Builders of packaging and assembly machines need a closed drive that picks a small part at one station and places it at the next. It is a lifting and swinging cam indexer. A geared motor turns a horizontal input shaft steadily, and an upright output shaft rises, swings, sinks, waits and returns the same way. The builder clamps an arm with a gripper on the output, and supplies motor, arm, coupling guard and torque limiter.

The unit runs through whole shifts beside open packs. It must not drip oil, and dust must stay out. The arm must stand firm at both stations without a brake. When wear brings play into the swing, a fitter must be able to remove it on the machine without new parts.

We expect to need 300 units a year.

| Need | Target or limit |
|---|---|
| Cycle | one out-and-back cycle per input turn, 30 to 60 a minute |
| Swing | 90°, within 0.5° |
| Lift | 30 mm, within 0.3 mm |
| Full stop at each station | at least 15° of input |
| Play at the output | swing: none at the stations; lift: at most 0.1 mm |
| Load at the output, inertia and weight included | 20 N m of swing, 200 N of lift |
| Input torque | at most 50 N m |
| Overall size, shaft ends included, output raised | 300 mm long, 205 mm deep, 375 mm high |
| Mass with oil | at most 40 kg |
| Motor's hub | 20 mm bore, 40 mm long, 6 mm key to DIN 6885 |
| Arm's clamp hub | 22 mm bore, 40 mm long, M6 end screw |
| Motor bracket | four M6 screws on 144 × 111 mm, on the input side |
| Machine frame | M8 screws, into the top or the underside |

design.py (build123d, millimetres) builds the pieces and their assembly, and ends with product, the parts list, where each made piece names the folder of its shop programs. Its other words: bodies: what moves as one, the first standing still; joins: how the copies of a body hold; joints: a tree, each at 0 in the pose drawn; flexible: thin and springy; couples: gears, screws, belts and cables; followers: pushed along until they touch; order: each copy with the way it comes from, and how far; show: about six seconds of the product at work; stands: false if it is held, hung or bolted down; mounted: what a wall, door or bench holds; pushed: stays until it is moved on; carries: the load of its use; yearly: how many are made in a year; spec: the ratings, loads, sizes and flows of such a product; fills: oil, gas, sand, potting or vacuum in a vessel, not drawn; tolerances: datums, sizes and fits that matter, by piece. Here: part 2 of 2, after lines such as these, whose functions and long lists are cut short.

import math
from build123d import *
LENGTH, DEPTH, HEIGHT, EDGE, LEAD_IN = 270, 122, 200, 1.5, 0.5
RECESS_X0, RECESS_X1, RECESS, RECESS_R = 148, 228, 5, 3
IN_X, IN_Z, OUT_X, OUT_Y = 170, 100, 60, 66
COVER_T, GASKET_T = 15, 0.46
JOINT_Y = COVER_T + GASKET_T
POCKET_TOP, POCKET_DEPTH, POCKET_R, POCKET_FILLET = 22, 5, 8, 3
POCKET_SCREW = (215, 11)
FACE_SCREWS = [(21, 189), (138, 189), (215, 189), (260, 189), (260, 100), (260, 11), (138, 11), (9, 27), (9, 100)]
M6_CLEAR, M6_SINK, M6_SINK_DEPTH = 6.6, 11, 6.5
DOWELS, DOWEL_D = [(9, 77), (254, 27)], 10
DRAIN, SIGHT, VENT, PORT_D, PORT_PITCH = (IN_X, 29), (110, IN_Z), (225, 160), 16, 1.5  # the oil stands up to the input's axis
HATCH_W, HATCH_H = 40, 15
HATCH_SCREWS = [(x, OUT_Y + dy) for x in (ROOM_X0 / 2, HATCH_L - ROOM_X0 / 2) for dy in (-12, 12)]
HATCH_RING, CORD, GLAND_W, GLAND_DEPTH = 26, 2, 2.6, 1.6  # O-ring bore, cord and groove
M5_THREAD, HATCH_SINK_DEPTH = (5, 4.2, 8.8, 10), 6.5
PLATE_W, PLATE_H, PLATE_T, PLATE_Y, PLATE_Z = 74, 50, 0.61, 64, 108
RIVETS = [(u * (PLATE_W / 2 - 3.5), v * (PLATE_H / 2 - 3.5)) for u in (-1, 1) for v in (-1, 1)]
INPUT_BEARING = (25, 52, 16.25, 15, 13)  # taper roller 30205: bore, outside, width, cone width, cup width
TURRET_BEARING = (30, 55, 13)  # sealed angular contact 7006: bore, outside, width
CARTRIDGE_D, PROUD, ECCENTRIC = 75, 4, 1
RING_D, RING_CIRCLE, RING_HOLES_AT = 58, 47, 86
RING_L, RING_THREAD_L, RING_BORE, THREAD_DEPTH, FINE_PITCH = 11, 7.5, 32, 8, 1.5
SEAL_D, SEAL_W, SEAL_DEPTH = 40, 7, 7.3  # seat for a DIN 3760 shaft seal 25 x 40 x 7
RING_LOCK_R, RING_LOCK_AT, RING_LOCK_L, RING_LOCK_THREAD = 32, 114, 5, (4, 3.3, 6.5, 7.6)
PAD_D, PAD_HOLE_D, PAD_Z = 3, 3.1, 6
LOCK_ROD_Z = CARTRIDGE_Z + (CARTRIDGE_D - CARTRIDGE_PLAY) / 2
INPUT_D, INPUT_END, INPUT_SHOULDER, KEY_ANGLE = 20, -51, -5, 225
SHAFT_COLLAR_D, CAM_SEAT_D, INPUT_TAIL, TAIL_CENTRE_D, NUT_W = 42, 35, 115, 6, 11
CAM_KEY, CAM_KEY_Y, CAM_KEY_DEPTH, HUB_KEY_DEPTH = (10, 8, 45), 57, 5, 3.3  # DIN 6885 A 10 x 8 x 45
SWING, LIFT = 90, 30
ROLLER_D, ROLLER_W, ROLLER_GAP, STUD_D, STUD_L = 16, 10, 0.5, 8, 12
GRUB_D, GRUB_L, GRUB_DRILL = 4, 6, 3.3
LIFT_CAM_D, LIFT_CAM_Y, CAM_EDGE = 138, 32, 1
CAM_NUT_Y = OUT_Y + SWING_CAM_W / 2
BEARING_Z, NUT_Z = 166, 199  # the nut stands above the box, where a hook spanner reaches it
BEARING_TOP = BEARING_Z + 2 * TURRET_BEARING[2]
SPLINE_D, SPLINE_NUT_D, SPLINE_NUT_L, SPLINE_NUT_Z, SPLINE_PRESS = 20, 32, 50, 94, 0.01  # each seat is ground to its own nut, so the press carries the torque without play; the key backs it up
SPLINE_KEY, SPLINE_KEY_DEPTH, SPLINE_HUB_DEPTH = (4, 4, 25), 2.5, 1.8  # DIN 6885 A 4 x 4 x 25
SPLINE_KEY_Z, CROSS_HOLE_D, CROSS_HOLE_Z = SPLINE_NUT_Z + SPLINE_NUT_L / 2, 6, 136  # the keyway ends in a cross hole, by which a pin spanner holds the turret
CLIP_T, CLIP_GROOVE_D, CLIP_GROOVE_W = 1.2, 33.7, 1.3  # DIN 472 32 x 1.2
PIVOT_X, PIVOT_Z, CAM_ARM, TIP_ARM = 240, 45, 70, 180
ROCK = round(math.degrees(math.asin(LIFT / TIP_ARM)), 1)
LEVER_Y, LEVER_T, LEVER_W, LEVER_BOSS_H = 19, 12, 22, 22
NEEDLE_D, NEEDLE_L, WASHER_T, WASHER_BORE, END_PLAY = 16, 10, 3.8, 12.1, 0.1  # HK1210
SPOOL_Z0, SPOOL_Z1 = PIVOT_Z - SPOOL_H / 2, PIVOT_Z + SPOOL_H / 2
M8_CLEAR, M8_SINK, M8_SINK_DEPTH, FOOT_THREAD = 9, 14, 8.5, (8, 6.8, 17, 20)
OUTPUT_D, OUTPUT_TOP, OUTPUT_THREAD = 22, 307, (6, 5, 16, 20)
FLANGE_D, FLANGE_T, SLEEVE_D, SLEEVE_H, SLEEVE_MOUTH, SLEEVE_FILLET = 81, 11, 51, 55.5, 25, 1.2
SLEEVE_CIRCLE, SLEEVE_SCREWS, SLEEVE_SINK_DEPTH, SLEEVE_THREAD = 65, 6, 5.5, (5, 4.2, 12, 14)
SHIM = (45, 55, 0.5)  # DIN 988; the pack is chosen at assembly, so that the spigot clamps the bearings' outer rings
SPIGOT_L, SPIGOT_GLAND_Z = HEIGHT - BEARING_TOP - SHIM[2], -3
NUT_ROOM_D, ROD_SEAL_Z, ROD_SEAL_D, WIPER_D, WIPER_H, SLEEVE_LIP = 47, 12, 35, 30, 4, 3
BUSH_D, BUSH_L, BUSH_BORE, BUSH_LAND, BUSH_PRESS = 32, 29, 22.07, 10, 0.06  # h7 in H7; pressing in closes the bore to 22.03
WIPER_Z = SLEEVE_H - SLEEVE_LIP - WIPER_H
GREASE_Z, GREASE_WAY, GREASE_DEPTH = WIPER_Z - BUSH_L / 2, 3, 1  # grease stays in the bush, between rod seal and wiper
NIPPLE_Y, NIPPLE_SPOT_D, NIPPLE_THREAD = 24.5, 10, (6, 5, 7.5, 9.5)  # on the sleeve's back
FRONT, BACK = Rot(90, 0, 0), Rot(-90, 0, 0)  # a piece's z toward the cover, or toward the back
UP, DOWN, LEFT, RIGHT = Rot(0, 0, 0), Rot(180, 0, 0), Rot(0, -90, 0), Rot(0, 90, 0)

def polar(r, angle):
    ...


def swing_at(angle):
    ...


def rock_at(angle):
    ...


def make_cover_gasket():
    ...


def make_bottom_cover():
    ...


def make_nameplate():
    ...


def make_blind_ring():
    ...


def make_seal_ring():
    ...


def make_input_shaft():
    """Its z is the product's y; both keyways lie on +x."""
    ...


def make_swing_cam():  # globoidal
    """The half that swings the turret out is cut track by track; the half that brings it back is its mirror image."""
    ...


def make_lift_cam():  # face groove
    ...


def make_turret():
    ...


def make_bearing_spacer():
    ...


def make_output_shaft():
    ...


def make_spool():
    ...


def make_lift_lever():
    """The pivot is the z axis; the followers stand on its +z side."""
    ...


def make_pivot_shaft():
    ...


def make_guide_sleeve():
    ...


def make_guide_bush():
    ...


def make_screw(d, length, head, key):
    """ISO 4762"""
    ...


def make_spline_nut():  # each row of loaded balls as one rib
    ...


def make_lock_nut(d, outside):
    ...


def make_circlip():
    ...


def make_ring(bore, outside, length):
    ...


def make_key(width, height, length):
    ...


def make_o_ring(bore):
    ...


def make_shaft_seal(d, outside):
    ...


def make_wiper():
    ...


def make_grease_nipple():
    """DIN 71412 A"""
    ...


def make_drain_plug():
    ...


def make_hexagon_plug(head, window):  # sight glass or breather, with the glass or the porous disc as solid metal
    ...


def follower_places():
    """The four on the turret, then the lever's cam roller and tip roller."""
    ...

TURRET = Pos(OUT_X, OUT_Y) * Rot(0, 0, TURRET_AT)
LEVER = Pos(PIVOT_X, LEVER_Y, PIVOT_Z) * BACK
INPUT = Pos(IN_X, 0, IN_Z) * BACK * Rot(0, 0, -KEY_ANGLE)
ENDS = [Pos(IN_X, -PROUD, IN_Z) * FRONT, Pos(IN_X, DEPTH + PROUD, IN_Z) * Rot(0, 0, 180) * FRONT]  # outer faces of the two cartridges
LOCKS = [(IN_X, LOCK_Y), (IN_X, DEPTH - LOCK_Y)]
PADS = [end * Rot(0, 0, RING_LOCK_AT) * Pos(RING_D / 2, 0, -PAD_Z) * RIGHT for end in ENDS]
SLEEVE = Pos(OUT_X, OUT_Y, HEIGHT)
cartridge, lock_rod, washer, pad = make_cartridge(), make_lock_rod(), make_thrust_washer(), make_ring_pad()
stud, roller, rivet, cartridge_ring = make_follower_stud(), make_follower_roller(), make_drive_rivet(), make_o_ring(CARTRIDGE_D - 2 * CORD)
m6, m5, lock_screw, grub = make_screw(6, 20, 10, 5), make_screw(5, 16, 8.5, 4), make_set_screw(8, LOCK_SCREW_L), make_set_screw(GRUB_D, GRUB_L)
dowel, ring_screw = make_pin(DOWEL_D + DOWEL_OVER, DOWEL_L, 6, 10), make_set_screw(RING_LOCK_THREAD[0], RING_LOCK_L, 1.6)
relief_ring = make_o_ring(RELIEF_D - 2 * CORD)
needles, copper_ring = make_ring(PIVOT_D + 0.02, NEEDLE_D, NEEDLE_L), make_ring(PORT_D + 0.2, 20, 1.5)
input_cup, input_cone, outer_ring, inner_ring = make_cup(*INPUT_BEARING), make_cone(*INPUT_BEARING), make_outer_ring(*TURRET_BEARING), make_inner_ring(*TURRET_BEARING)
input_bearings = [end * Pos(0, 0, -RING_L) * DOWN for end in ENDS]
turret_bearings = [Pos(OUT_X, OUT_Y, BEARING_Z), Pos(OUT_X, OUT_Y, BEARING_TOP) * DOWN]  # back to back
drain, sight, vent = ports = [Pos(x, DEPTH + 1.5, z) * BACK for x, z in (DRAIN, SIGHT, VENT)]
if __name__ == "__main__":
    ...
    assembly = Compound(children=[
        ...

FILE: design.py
        Pos(0, JOINT_Y) * FRONT * make_cover_gasket(),  # Cover gasket-1
        *[Pos(x, M6_SINK_DEPTH, z) * FRONT * m6 for x, z in FACE_SCREWS],  # Cover screw
        Pos(POCKET_SCREW[0], POCKET_DEPTH + M6_SINK_DEPTH, POCKET_SCREW[1]) * FRONT * m6,  # Cover screw-10
        *[Pos(x, 0.5, z) * FRONT * dowel for x, z in DOWELS],  # Cover dowel
        Location() * make_bottom_cover(),  # Bottom cover-1
        Pos(OUT_X, OUT_Y, HATCH_H - GLAND_DEPTH / 2) * make_o_ring(HATCH_RING),  # Bottom O-ring-1
        *[Pos(x, y, HATCH_SINK_DEPTH) * DOWN * m5 for x, y in HATCH_SCREWS],  # Bottom screw
        Pos(0, PLATE_Y, PLATE_Z) * LEFT * Rot(0, 0, 90) * make_nameplate(),  # Nameplate-1
        *[Pos(-PLATE_T, PLATE_Y + u, PLATE_Z + v) * LEFT * rivet for u, v in RIVETS],  # Drive rivet
        *[end * cartridge for end in ENDS],  # Cartridge
        *[end * Pos(0, -ECCENTRIC, GLAND_W / 2 - PROUD - COVER_T) * cartridge_ring for end in ENDS],  # Cartridge O-ring
        *[end * Pos(0, 0, -THREAD_DEPTH - GLAND_W / 2) * relief_ring for end in ENDS],  # Thread O-ring
        ENDS[0] * make_seal_ring(),  # Seal ring-1
        ENDS[1] * make_blind_ring(),  # Blind ring-1
        *[place * pad for place in PADS],  # Ring pad
        *[end * Pos(*polar(RING_LOCK_R, RING_LOCK_AT), RING_LOCK_L + 0.4 - PAD_Z) * ring_screw for end in ENDS],  # Ring screw
        ENDS[0] * DOWN * make_shaft_seal(INPUT_BEARING[0], SEAL_D),  # Input seal-1
        *[Pos(x, y, LOCK_ROD_Z) * lock_rod for x, y in LOCKS],  # Lock rod
        *[Pos(x, y, HEIGHT - RECESS) * lock_screw for x, y in LOCKS],  # Lock screw
        *[place * input_cup for place in input_bearings],  # Input bearing cup
        *[place * input_cone for place in input_bearings],  # Input bearing cone
        INPUT * make_input_shaft(),  # Input shaft-1
        INPUT * Pos(CAM_SEAT_D / 2 - CAM_KEY_DEPTH, 0, CAM_KEY_Y) * RIGHT * make_key(*CAM_KEY),  # Cam key-1
        Pos(IN_X, LIFT_CAM_Y, IN_Z) * FRONT * Rot(0, 0, KEY_ANGLE) * make_lift_cam(),  # Lift cam-1
        Pos(IN_X, OUT_Y, IN_Z) * FRONT * Rot(0, 0, KEY_ANGLE) * make_swing_cam(),  # Swing cam-1
        INPUT * Pos(0, 0, CAM_NUT_Y) * make_lock_nut(CAM_SEAT_D, 50),  # Cam nut-1
        TURRET * make_turret(),  # Turret-1
        *[place * outer_ring for place in turret_bearings],  # Turret bearing outer ring
        *[place * inner_ring for place in turret_bearings],  # Turret bearing inner ring
        Pos(OUT_X, OUT_Y, BEARING_TOP) * make_bearing_spacer(),  # Bearing spacer-1
        Pos(OUT_X, OUT_Y, BEARING_TOP) * make_ring(*SHIM),  # Bearing shim-1
        Pos(OUT_X, OUT_Y, NUT_Z) * make_lock_nut(TURRET_BEARING[0], 44),  # Turret nut-1
        TURRET * Pos(0, 0, SPLINE_KEY_Z) * make_spline_nut(),  # Spline nut-1
        TURRET * Pos(SPLINE_NUT_D / 2 - SPLINE_KEY_DEPTH, 0, SPLINE_KEY_Z) * RIGHT * make_key(*SPLINE_KEY),  # Spline key-1
        TURRET * Pos(0, 0, SPLINE_NUT_Z - CLIP_T) * make_circlip(),  # Circlip-1
        *[place * stud for place in follower_places()],  # Follower stud
        *[place * roller for place in follower_places()],  # Follower roller
        *[place * Pos(STUD_D / 2 + GRUB_L, 0, -STUD_L / 2) * RIGHT * grub for place in follower_places()[:4]],  # Stud screw
        *[place * Pos(0, -STUD_D / 2 - GRUB_L, -STUD_L / 2) * FRONT * grub for place in follower_places()[4:]],  # Stud screw
        TURRET * make_output_shaft(),  # Output shaft-1
        Pos(OUT_X, OUT_Y, PIVOT_Z) * make_spool(),  # Spool-1
        Pos(OUT_X, OUT_Y, SPOOL_Z0 + M8_SINK_DEPTH) * DOWN * make_screw(8, 20, 13, 6),  # Spool screw-1
        LEVER * make_lift_lever(),  # Lift lever-1
        *[LEVER * Pos(0, 0, z) * needles for z in (0.5, LEVER_BOSS_H - NEEDLE_L - 0.5)],  # Needle bearing
        Pos(PIVOT_X, 0, PIVOT_Z) * BACK * make_pivot_shaft(),  # Pivot shaft-1
        *[LEVER * Pos(0, 0, z) * washer for z in (-WASHER_T - END_PLAY, LEVER_BOSS_H + END_PLAY)],  # Thrust washer
        SLEEVE * make_guide_sleeve(),  # Guide sleeve-1
        SLEEVE * Pos(0, 0, SPIGOT_GLAND_Z) * make_o_ring(TURRET_BEARING[1] - 2 * CORD),  # Sleeve O-ring-1
        SLEEVE * Pos(0, 0, WIPER_Z - BUSH_L) * make_guide_bush(),  # Guide bush-1
        SLEEVE * Pos(0, 0, ROD_SEAL_Z + SEAL_DEPTH) * DOWN * make_shaft_seal(OUTPUT_D, ROD_SEAL_D),  # Rod seal-1
        SLEEVE * Pos(0, 0, WIPER_Z) * make_wiper(),  # Wiper-1
        SLEEVE * Pos(0, NIPPLE_Y, GREASE_Z) * BACK * make_grease_nipple(),  # Grease nipple-1
        *[SLEEVE * Pos(0, 0, FLANGE_T - SLEEVE_SINK_DEPTH) * place * m5 for place in PolarLocations(SLEEVE_CIRCLE / 2, SLEEVE_SCREWS)],  # Sleeve screw
        *[place * Pos(0, 0, -1.5) * copper_ring for place in ports],  # Sealing ring
        drain * make_drain_plug(),  # Drain plug-1
        sight * make_hexagon_plug(7, 12),  # Sight glass-1
        vent * make_hexagon_plug(9, 8),  # Breather-1
    ])


def copies(name, *numbers):
    return [f"{name}-{n}" for n in numbers]


def thread(male, d, z0, z1, pitch=FINE_PITCH):
    return [{"male": male, "d": d, "pitch": pitch, "from": [0, 0, z0], "to": [0, 0, z1]}]


def put(names, way, travel):
    return {"put": names if isinstance(names, list) else [names], "from": way, "travel": travel}


def heading(place):
    return list(place.z_axis.direction)


def follower_steps(n, way, screw_way):
    return [put([f"Follower stud-{n}", f"Follower roller-{n}"], way, 20), put(f"Stud screw-{n}", screw_way, 15)]


INPUT_TORQUE, SWING_TORQUE, LIFT_FORCE = 50, 20, 200
CREAM = "#dedab2 paint"  # the closed box is painted, over screw heads and gasket edge, and its pads stay bare; here piece by piece
ABOVE, BELOW, AHEAD, BEHIND, BESIDE = [0, 0, 1], [0, 0, -1], [0, -1, 0], [0, 1, 0], [-1, 0, 0]
FOLLOWER = {"bought": "needle cam follower 16 x 10, plain stud 8 x 12, puller thread M4", "material": "bearing steel 100Cr6", "finish": "ground steel"}  # its sizes are assumed
BEARING_30205 = {"bought": "taper roller bearing 30205, 25 x 52 x 16.25", "material": "bearing steel 100Cr6", "finish": "ground steel"}
BEARING_7006 = {"bought": "sealed angular contact ball bearing 7006 B 2RS, 30 x 55 x 13, 40 deg, greased for life, matched for preload", "material": "bearing steel 100Cr6", "finish": "ground steel"}
ROLLER_AXES = [(list(p.position), heading(p)) for p in follower_places()]

product = {
    "name": "Lifting and swinging cam indexer",
    "yearly": 300,
    "pieces": {
        "Housing": {"folder": "housing", "material": "cast iron", "finish": CREAM},  # GJL-250, as is the side cover
        "Side cover": {"folder": "side_cover", "material": "cast iron", "finish": CREAM},
        "Cover gasket": {"folder": "cover_gasket", "material": "card", "finish": CREAM},  # oil-proof fibre gasket sheet
        "Bottom cover": {"folder": "bottom_cover", "material": "steel C45", "finish": CREAM},
        "Nameplate": {"folder": "nameplate", "material": "aluminium 5052-H32", "finish": "aluminium"},
        "Cartridge": {"folder": "cartridge", "material": "steel C45", "finish": CREAM, "threads": thread(False, RING_D, 0, -THREAD_DEPTH)},
        "Seal ring": {"folder": "seal_ring", "material": "steel C45", "finish": CREAM, "threads": thread(True, RING_D, 0, -RING_THREAD_L)},
        "Blind ring": {"folder": "blind_ring", "material": "steel C45", "finish": CREAM, "threads": thread(True, RING_D, 0, -RING_THREAD_L)},
        "Lock rod": {"folder": "lock_rod", "material": "brass C360", "finish": "brass"},
        "Ring pad": {"folder": "ring_pad", "material": "brass C360", "finish": "brass"},
        "Input shaft": {"folder": "input_shaft", "material": "alloy steel 42CrMo4", "finish": "ground steel"},
        "Swing cam": {"folder": "swing_cam", "material": "nitriding steel 31CrMoV9", "finish": "steel"},
        "Lift cam": {"folder": "lift_cam", "material": "nitriding steel 31CrMoV9", "finish": "steel"},
        "Turret": {"folder": "turret", "material": "alloy steel 42CrMo4", "finish": "steel"},
        "Bearing spacer": {"folder": "bearing_spacer", "material": "steel C45", "finish": "steel"},
        "Output shaft": {"folder": "output_shaft", "material": "bearing steel 100Cr6", "finish": "ground steel"},
        "Spool": {"folder": "spool", "material": "case-hardening steel 16MnCr5", "finish": "ground steel"},
        "Lift lever": {"folder": "lift_lever", "material": "alloy steel 42CrMo4", "finish": "steel"},
        "Pivot shaft": {"folder": "pivot_shaft", "material": "bearing steel 100Cr6", "finish": "ground steel"},
        "Thrust washer": {"folder": "thrust_washer", "material": "phosphor bronze", "finish": "bronze"},
        "Guide sleeve": {"folder": "guide_sleeve", "material": "steel C45", "finish": "blackened steel"},
        "Guide bush": {"folder": "guide_bush", "material": "phosphor bronze", "finish": "bronze"},
        "Cover screw": {"bought": "ISO4762 M6x20", "finish": CREAM},
        "Bottom screw": {"bought": "ISO4762 M5x16", "finish": "blackened steel"},
        "Sleeve screw": {"bought": "ISO4762 M5x16", "finish": "blackened steel"},
        "Spool screw": {"bought": "ISO4762 M8x20", "finish": "blackened steel"},  # it and the stud screws are set with thread locker
        "Lock screw": {"bought": "ISO4026 M8x12", "finish": CREAM},
        "Stud screw": {"bought": "ISO4026 M4x6", "finish": "blackened steel"},
        "Cover dowel": {"bought": "pull dowel pin 10 m6 x 30, tapped M6, ISO 8735", "material": "hardened steel", "finish": CREAM},
        "Ring screw": {"bought": "set screw with cone point ISO 4027 M4 x 5, socket 2", "material": "steel, 45H", "finish": CREAM, "threads": thread(True, RING_LOCK_THREAD[0], 0, 1.6 - RING_LOCK_L, 0.7)},
        "Drive rivet": {"bought": "grooved pin 2 x 5, round head, steel, ISO 8746", "material": "mild steel", "finish": "zinc steel"},
        "Cam key": {"bought": "parallel key DIN6885 A 10 x 8 x 45, steel C45", "material": "steel C45", "finish": "bright steel"},
        "Spline key": {"bought": "parallel key DIN6885 A 4 x 4 x 25, steel C45", "material": "steel C45", "finish": "bright steel"},
        "Spline nut": {"bought": "ball spline nut 20 x 32 x 50, two rows, keyway 4, balls graded to the shaft for light preload", "material": "bearing steel 100Cr6", "finish": "ground steel"},
        "Cam nut": {"bought": "self-locking slotted shaft nut GUK M35 x 1.5", "material": "steel", "finish": "zinc steel", "threads": thread(False, CAM_SEAT_D, 0, NUT_W)},
        "Turret nut": {"bought": "self-locking slotted shaft nut GUK M30 x 1.5", "material": "steel", "finish": "zinc steel", "threads": thread(False, TURRET_BEARING[0], 0, NUT_W)},
        "Circlip": {"bought": "bore circlip DIN 472 32 x 1.2, groove 33.7 x 1.3", "material": "spring steel", "finish": "blackened steel", "flexible": True},
        "Input bearing cup": BEARING_30205, "Input bearing cone": BEARING_30205,
        "Turret bearing outer ring": BEARING_7006, "Turret bearing inner ring": BEARING_7006,
        "Bearing shim": {"bought": "shim ring 45 x 55 x 0.5, steel, DIN 988", "material": "steel strip, cold rolled", "finish": "steel"},  # a pack of 0.4 to 1.1 as one ring
        "Follower stud": FOLLOWER, "Follower roller": FOLLOWER,
        "Needle bearing": {"bought": "drawn cup needle bearing HK1210, 12 x 16 x 10", "material": "bearing steel 100Cr6", "finish": "bright steel"},  # cup and needles as one ring
        "Input seal": {"bought": "rotary shaft seal 25 x 40 x 7, type AS, nbr", "material": "rubber NBR", "finish": "black rubber"},
        "Rod seal": {"bought": "shaft seal 22 x 35 x 7, type TC4 for sliding and turning, nbr", "material": "rubber NBR", "finish": "black rubber"},
        "Wiper": {"bought": "snap-in rod wiper 22 x 30 x 4/7, nbr", "material": "rubber NBR", "finish": "black rubber"},
        "Cartridge O-ring": {"bought": "ORING 71x2", "material": "rubber NBR"},
        "Thread O-ring": {"bought": "ORING 55x2", "material": "rubber NBR"},
        "Sleeve O-ring": {"bought": "ORING 51x2", "material": "rubber NBR"},
        "Bottom O-ring": {"bought": "ORING 26x2", "material": "rubber NBR"},
        "Sealing ring": {"bought": "flat sealing ring DIN 7603 16 x 20 x 1.5, copper, for M16", "material": "copper, annealed", "finish": "copper"},
        "Grease nipple": {"bought": "grease nipple M6, DIN 71412 A, straight", "material": "zinc steel", "finish": "zinc steel", "threads": thread(True, NIPPLE_THREAD[0], 0, -5.5, 1)},
        "Drain plug": {"bought": "magnetic screw plug DIN908 M16x1.5, steel, hexagon socket 8", "material": "mild steel S235", "finish": "zinc steel", "threads": thread(True, PORT_D, 0, -12)},
        "Sight glass": {"bought": "oil sight glass M16x1.5, brass, hexagon 22", "material": "brass", "finish": "brass", "threads": thread(True, PORT_D, 0, -10)},
        "Breather": {"bought": "breather filler plug M16x1.5, brass, hexagon 22", "material": "brass", "finish": "brass", "threads": thread(True, PORT_D, 0, -10)},
    },
    "bodies": {
        "frame": ["Housing-1"],
        "camshaft": ["Input shaft-1", "Cam key-1", "Lift cam-1", "Swing cam-1", "Cam nut-1", *copies("Input bearing cone", 1, 2)],
        "turret": ["Turret-1", "Turret nut-1", "Bearing spacer-1", *copies("Turret bearing inner ring", 1, 2), "Spline nut-1", "Spline key-1", "Circlip-1",
                   *copies("Follower stud", 1, 2, 3, 4), *copies("Stud screw", 1, 2, 3, 4)],
        "output": ["Output shaft-1", "Spool-1", "Spool screw-1"],
        "lever": ["Lift lever-1", *copies("Needle bearing", 1, 2), *copies("Follower stud", 5, 6), *copies("Stud screw", 5, 6)],
        **{f"roller {n}": [f"Follower roller-{n}"] for n in range(1, 7)},
    },
    "joins": [
        *[[pin, "Housing-1", "press"] for pin in [*copies("Cover dowel", 1, 2), *copies("Drive rivet", 1, 2, 3, 4), "Pivot shaft-1"]],
        *[[cone, "Input shaft-1", "press"] for cone in copies("Input bearing cone", 1, 2)],
        *[[part, "Turret-1", "press"] for part in [*copies("Follower stud", 1, 2, 3, 4), "Spline nut-1"]],
        *[[part, "Lift lever-1", "press"] for part in copies("Follower stud", 5, 6) + copies("Needle bearing", 1, 2)],
        ["Input seal-1", "Seal ring-1", "press"], ["Guide bush-1", "Guide sleeve-1", "press"], ["Rod seal-1", "Guide sleeve-1", "press"],
    ],
    "joints": [
        {"name": "input", "type": "hinge", "on": "frame", "moves": "camshaft", "at": [IN_X, OUT_Y, IN_Z], "axis": AHEAD},
        {"name": "swing", "type": "hinge", "on": "frame", "moves": "turret", "at": [OUT_X, OUT_Y, BEARING_Z + TURRET_BEARING[2]], "axis": ABOVE, "range": [0, SWING]},
        {"name": "rock", "type": "hinge", "on": "frame", "moves": "lever", "at": [PIVOT_X, LEVER_Y + LEVER_BOSS_H / 2, PIVOT_Z], "axis": BEHIND, "range": [0, ROCK]},
        {"name": "lift", "type": "slide", "on": "turret", "moves": "output", "at": [OUT_X, OUT_Y, SPLINE_KEY_Z], "axis": ABOVE, "range": [0, LIFT]},
        *[{"name": f"roll {n}", "type": "hinge", "on": "turret" if n < 5 else "lever", "moves": f"roller {n}", "at": at, "axis": axis} for n, (at, axis) in enumerate(ROLLER_AXES, 1)],
    ],
    "followers": [
        *[{"joint": "swing", "between": [roller, "Swing cam-1"], "pushed": True} for roller in copies("Follower roller", 1, 2, 3, 4)],
        {"joint": "rock", "between": ["Follower roller-5", "Lift cam-1"], "pushed": True},
    ],
    # the lift is TIP_ARM x sin(rock); the fixed ratio differs by 0.07 mm at most
    "couples": [{"follows": "lift", "drive": "rock", "ratio": LIFT / ROCK, "between": ["Spool-1", "Follower roller-6"]}],
    "order": [
        put("Housing-1", ABOVE, 10),
        put("Pivot shaft-1", AHEAD, 110), put(copies("Cover dowel", 1, 2), AHEAD, 35),
        {"group": "rear cartridge", "steps": [put("Cartridge-2", AHEAD, 10), put("Cartridge O-ring-2", BEHIND, 25), put("Ring pad-2", heading(PADS[1]), 15)]},
        put("@rear cartridge", AHEAD, 130),
        {"group": "camshaft", "steps": [put("Input shaft-1", AHEAD, 10), put("Cam key-1", [polar(1, KEY_ANGLE)[0], 0, polar(1, KEY_ANGLE)[1]], 15),
                                        put("Lift cam-1", BEHIND, 90), put("Swing cam-1", BEHIND, 75), put("Cam nut-1", BEHIND, 40)]},
        put("@camshaft", AHEAD, 120),
        put(["Input bearing cup-2", "Input bearing cone-2"], BEHIND, 35), put("Thread O-ring-2", BEHIND, 15), put("Blind ring-1", BEHIND, 15),
        {"group": "spline nut", "steps": [put("Spline nut-1", ABOVE, 10), put("Spline key-1", heading(TURRET * RIGHT), 10)]},
        {"group": "turret", "steps": [put("Turret-1", ABOVE, 10), *[step for n in (1, 2, 3, 4) for step in follower_steps(n, ROLLER_AXES[n - 1][1], BELOW)],
                                      put("@spline nut", BELOW, 60), put("Circlip-1", BELOW, 10)]},
        *[put([f"Turret bearing outer ring-{n}", f"Turret bearing inner ring-{n}"], ABOVE, 45) for n in (1, 2)],  # push fits, in the box and on the turret
        {"put": ["@turret"], "path": [[0, 0, -54], [0, -110, 0]]},
        put("Bearing spacer-1", ABOVE, 25), put("Turret nut-1", ABOVE, 20),
        put("Spool-1", AHEAD, 90), put("Output shaft-1", ABOVE, 165),
        put("Spool screw-1", BELOW, 70),
        put("Bottom O-ring-1", BELOW, 20), put("Bottom cover-1", BELOW, 20), put(copies("Bottom screw", 1, 2, 3, 4), BELOW, 30),
        {"group": "sleeve", "steps": [put("Guide sleeve-1", ABOVE, 10), put("Guide bush-1", BELOW, 60), put("Rod seal-1", BELOW, 30), put("Wiper-1", ABOVE, 10),
                                      put("Sleeve O-ring-1", BELOW, 15), put("Grease nipple-1", BEHIND, 10)]},
        put("Bearing shim-1", ABOVE, 120), put("@sleeve", ABOVE, 120), put(copies("Sleeve screw", 1, 2, 3, 4, 5, 6), ABOVE, 30),
        put("Thrust washer-2", AHEAD, 45),
        {"group": "lever", "steps": [put("Lift lever-1", AHEAD, 10), put("Needle bearing-1", AHEAD, 15), put("Needle bearing-2", BEHIND, 15), *follower_steps(5, BEHIND, ABOVE), *follower_steps(6, BEHIND, ABOVE)]},
        put("@lever", AHEAD, 60), put("Thrust washer-1", AHEAD, 20), put("Cover gasket-1", AHEAD, 80),
        {"group": "cover", "steps": [put("Cartridge-1", BEHIND, 10), put("Cartridge O-ring-1", AHEAD, 25), put("Ring pad-1", heading(PADS[0]), 15), put("Side cover-1", AHEAD, 25)]},
        put("@cover", AHEAD, 80), put(copies("Cover screw", *range(1, 11)), AHEAD, 35),
        put(["Input bearing cup-1", "Input bearing cone-1"], AHEAD, 80), put("Thread O-ring-1", AHEAD, 65),
        {"group": "seal ring", "steps": [put("Seal ring-1", AHEAD, 10), put("Input seal-1", AHEAD, 15)]},
        put("@seal ring", AHEAD, 65), put("Ring screw-1", AHEAD, 10), put("Ring screw-2", BEHIND, 10),
        put(copies("Lock rod", 1, 2), ABOVE, 70), put(copies("Lock screw", 1, 2), ABOVE, 20),
        put(copies("Sealing ring", 1, 2, 3), BEHIND, 10), put(["Drain plug-1", "Sight glass-1", "Breather-1"], BEHIND, 20),
        put("Nameplate-1", BESIDE, 10), put(copies("Drive rivet", 1, 2, 3, 4), BESIDE, 10),
    ],
    "tolerances": {
        "together": [["Housing", "Side cover"]],  # the dowel holes; each cover is numbered and stays with its housing
        "Turret": {"features": [{"at": [0, (SPLINE_NUT_D - SPLINE_PRESS) / 2, SPLINE_KEY_Z], "size": [-0.003, 0.003]}]},  # the band moves with the measured size of its spline nut
        "Guide sleeve": {"features": [{"at": [BUSH_D / 2, 0, GREASE_Z], "size": "H7"}]},
        "Guide bush": {"features": [{"at": [(BUSH_D + BUSH_PRESS) / 2, 0, z], "size": "h7"} for z in (BUSH_LAND / 2, BUSH_L - BUSH_LAND / 2)]},
    },
    "stands": False,
    "mounted": ["Housing-1"],
    "carries": [{"on": ["Output shaft-1"], "newtons": LIFT_FORCE}],
    "fills": [{"in": "Housing-1", "of": "mineral oil", "litres": 1.1}],  # grade 90 gear oil
    "spec": {
        "size": [272, 184, OUTPUT_TOP], "grams": 33700,
        "mates": [["Input shaft-1", "keyed shaft 20", [IN_X, INPUT_SHOULDER, IN_Z], AHEAD], ["Output shaft-1", "plain shaft 22 h6"], ["Output shaft-1", "M6"], ["Housing-1", "M8"], ["Side cover-1", "M6"]],
        "work": [{"drive": "input", "by": "motor", "out": "swing", "travel": SWING, "newtons": 1000 * SWING_TORQUE, "rated": 1000 * INPUT_TORQUE},
                 {"drive": "input", "by": "motor", "out": "lift", "travel": LIFT, "newtons": LIFT_FORCE, "rated": 1000 * INPUT_TORQUE}],
        "loads": [{"joint": "input", "newton_metres": INPUT_TORQUE}, {"joint": "swing", "newton_metres": SWING_TORQUE}, {"on": "Output shaft-1", "newtons": LIFT_FORCE, "way": BELOW}],
    },
    "show": [{"move": {"input": a, "swing": swing_at(a), "rock": rock_at(a)}, "seconds": 1 / 12, "steady": True} for a in range(10, 730, 10)],
}
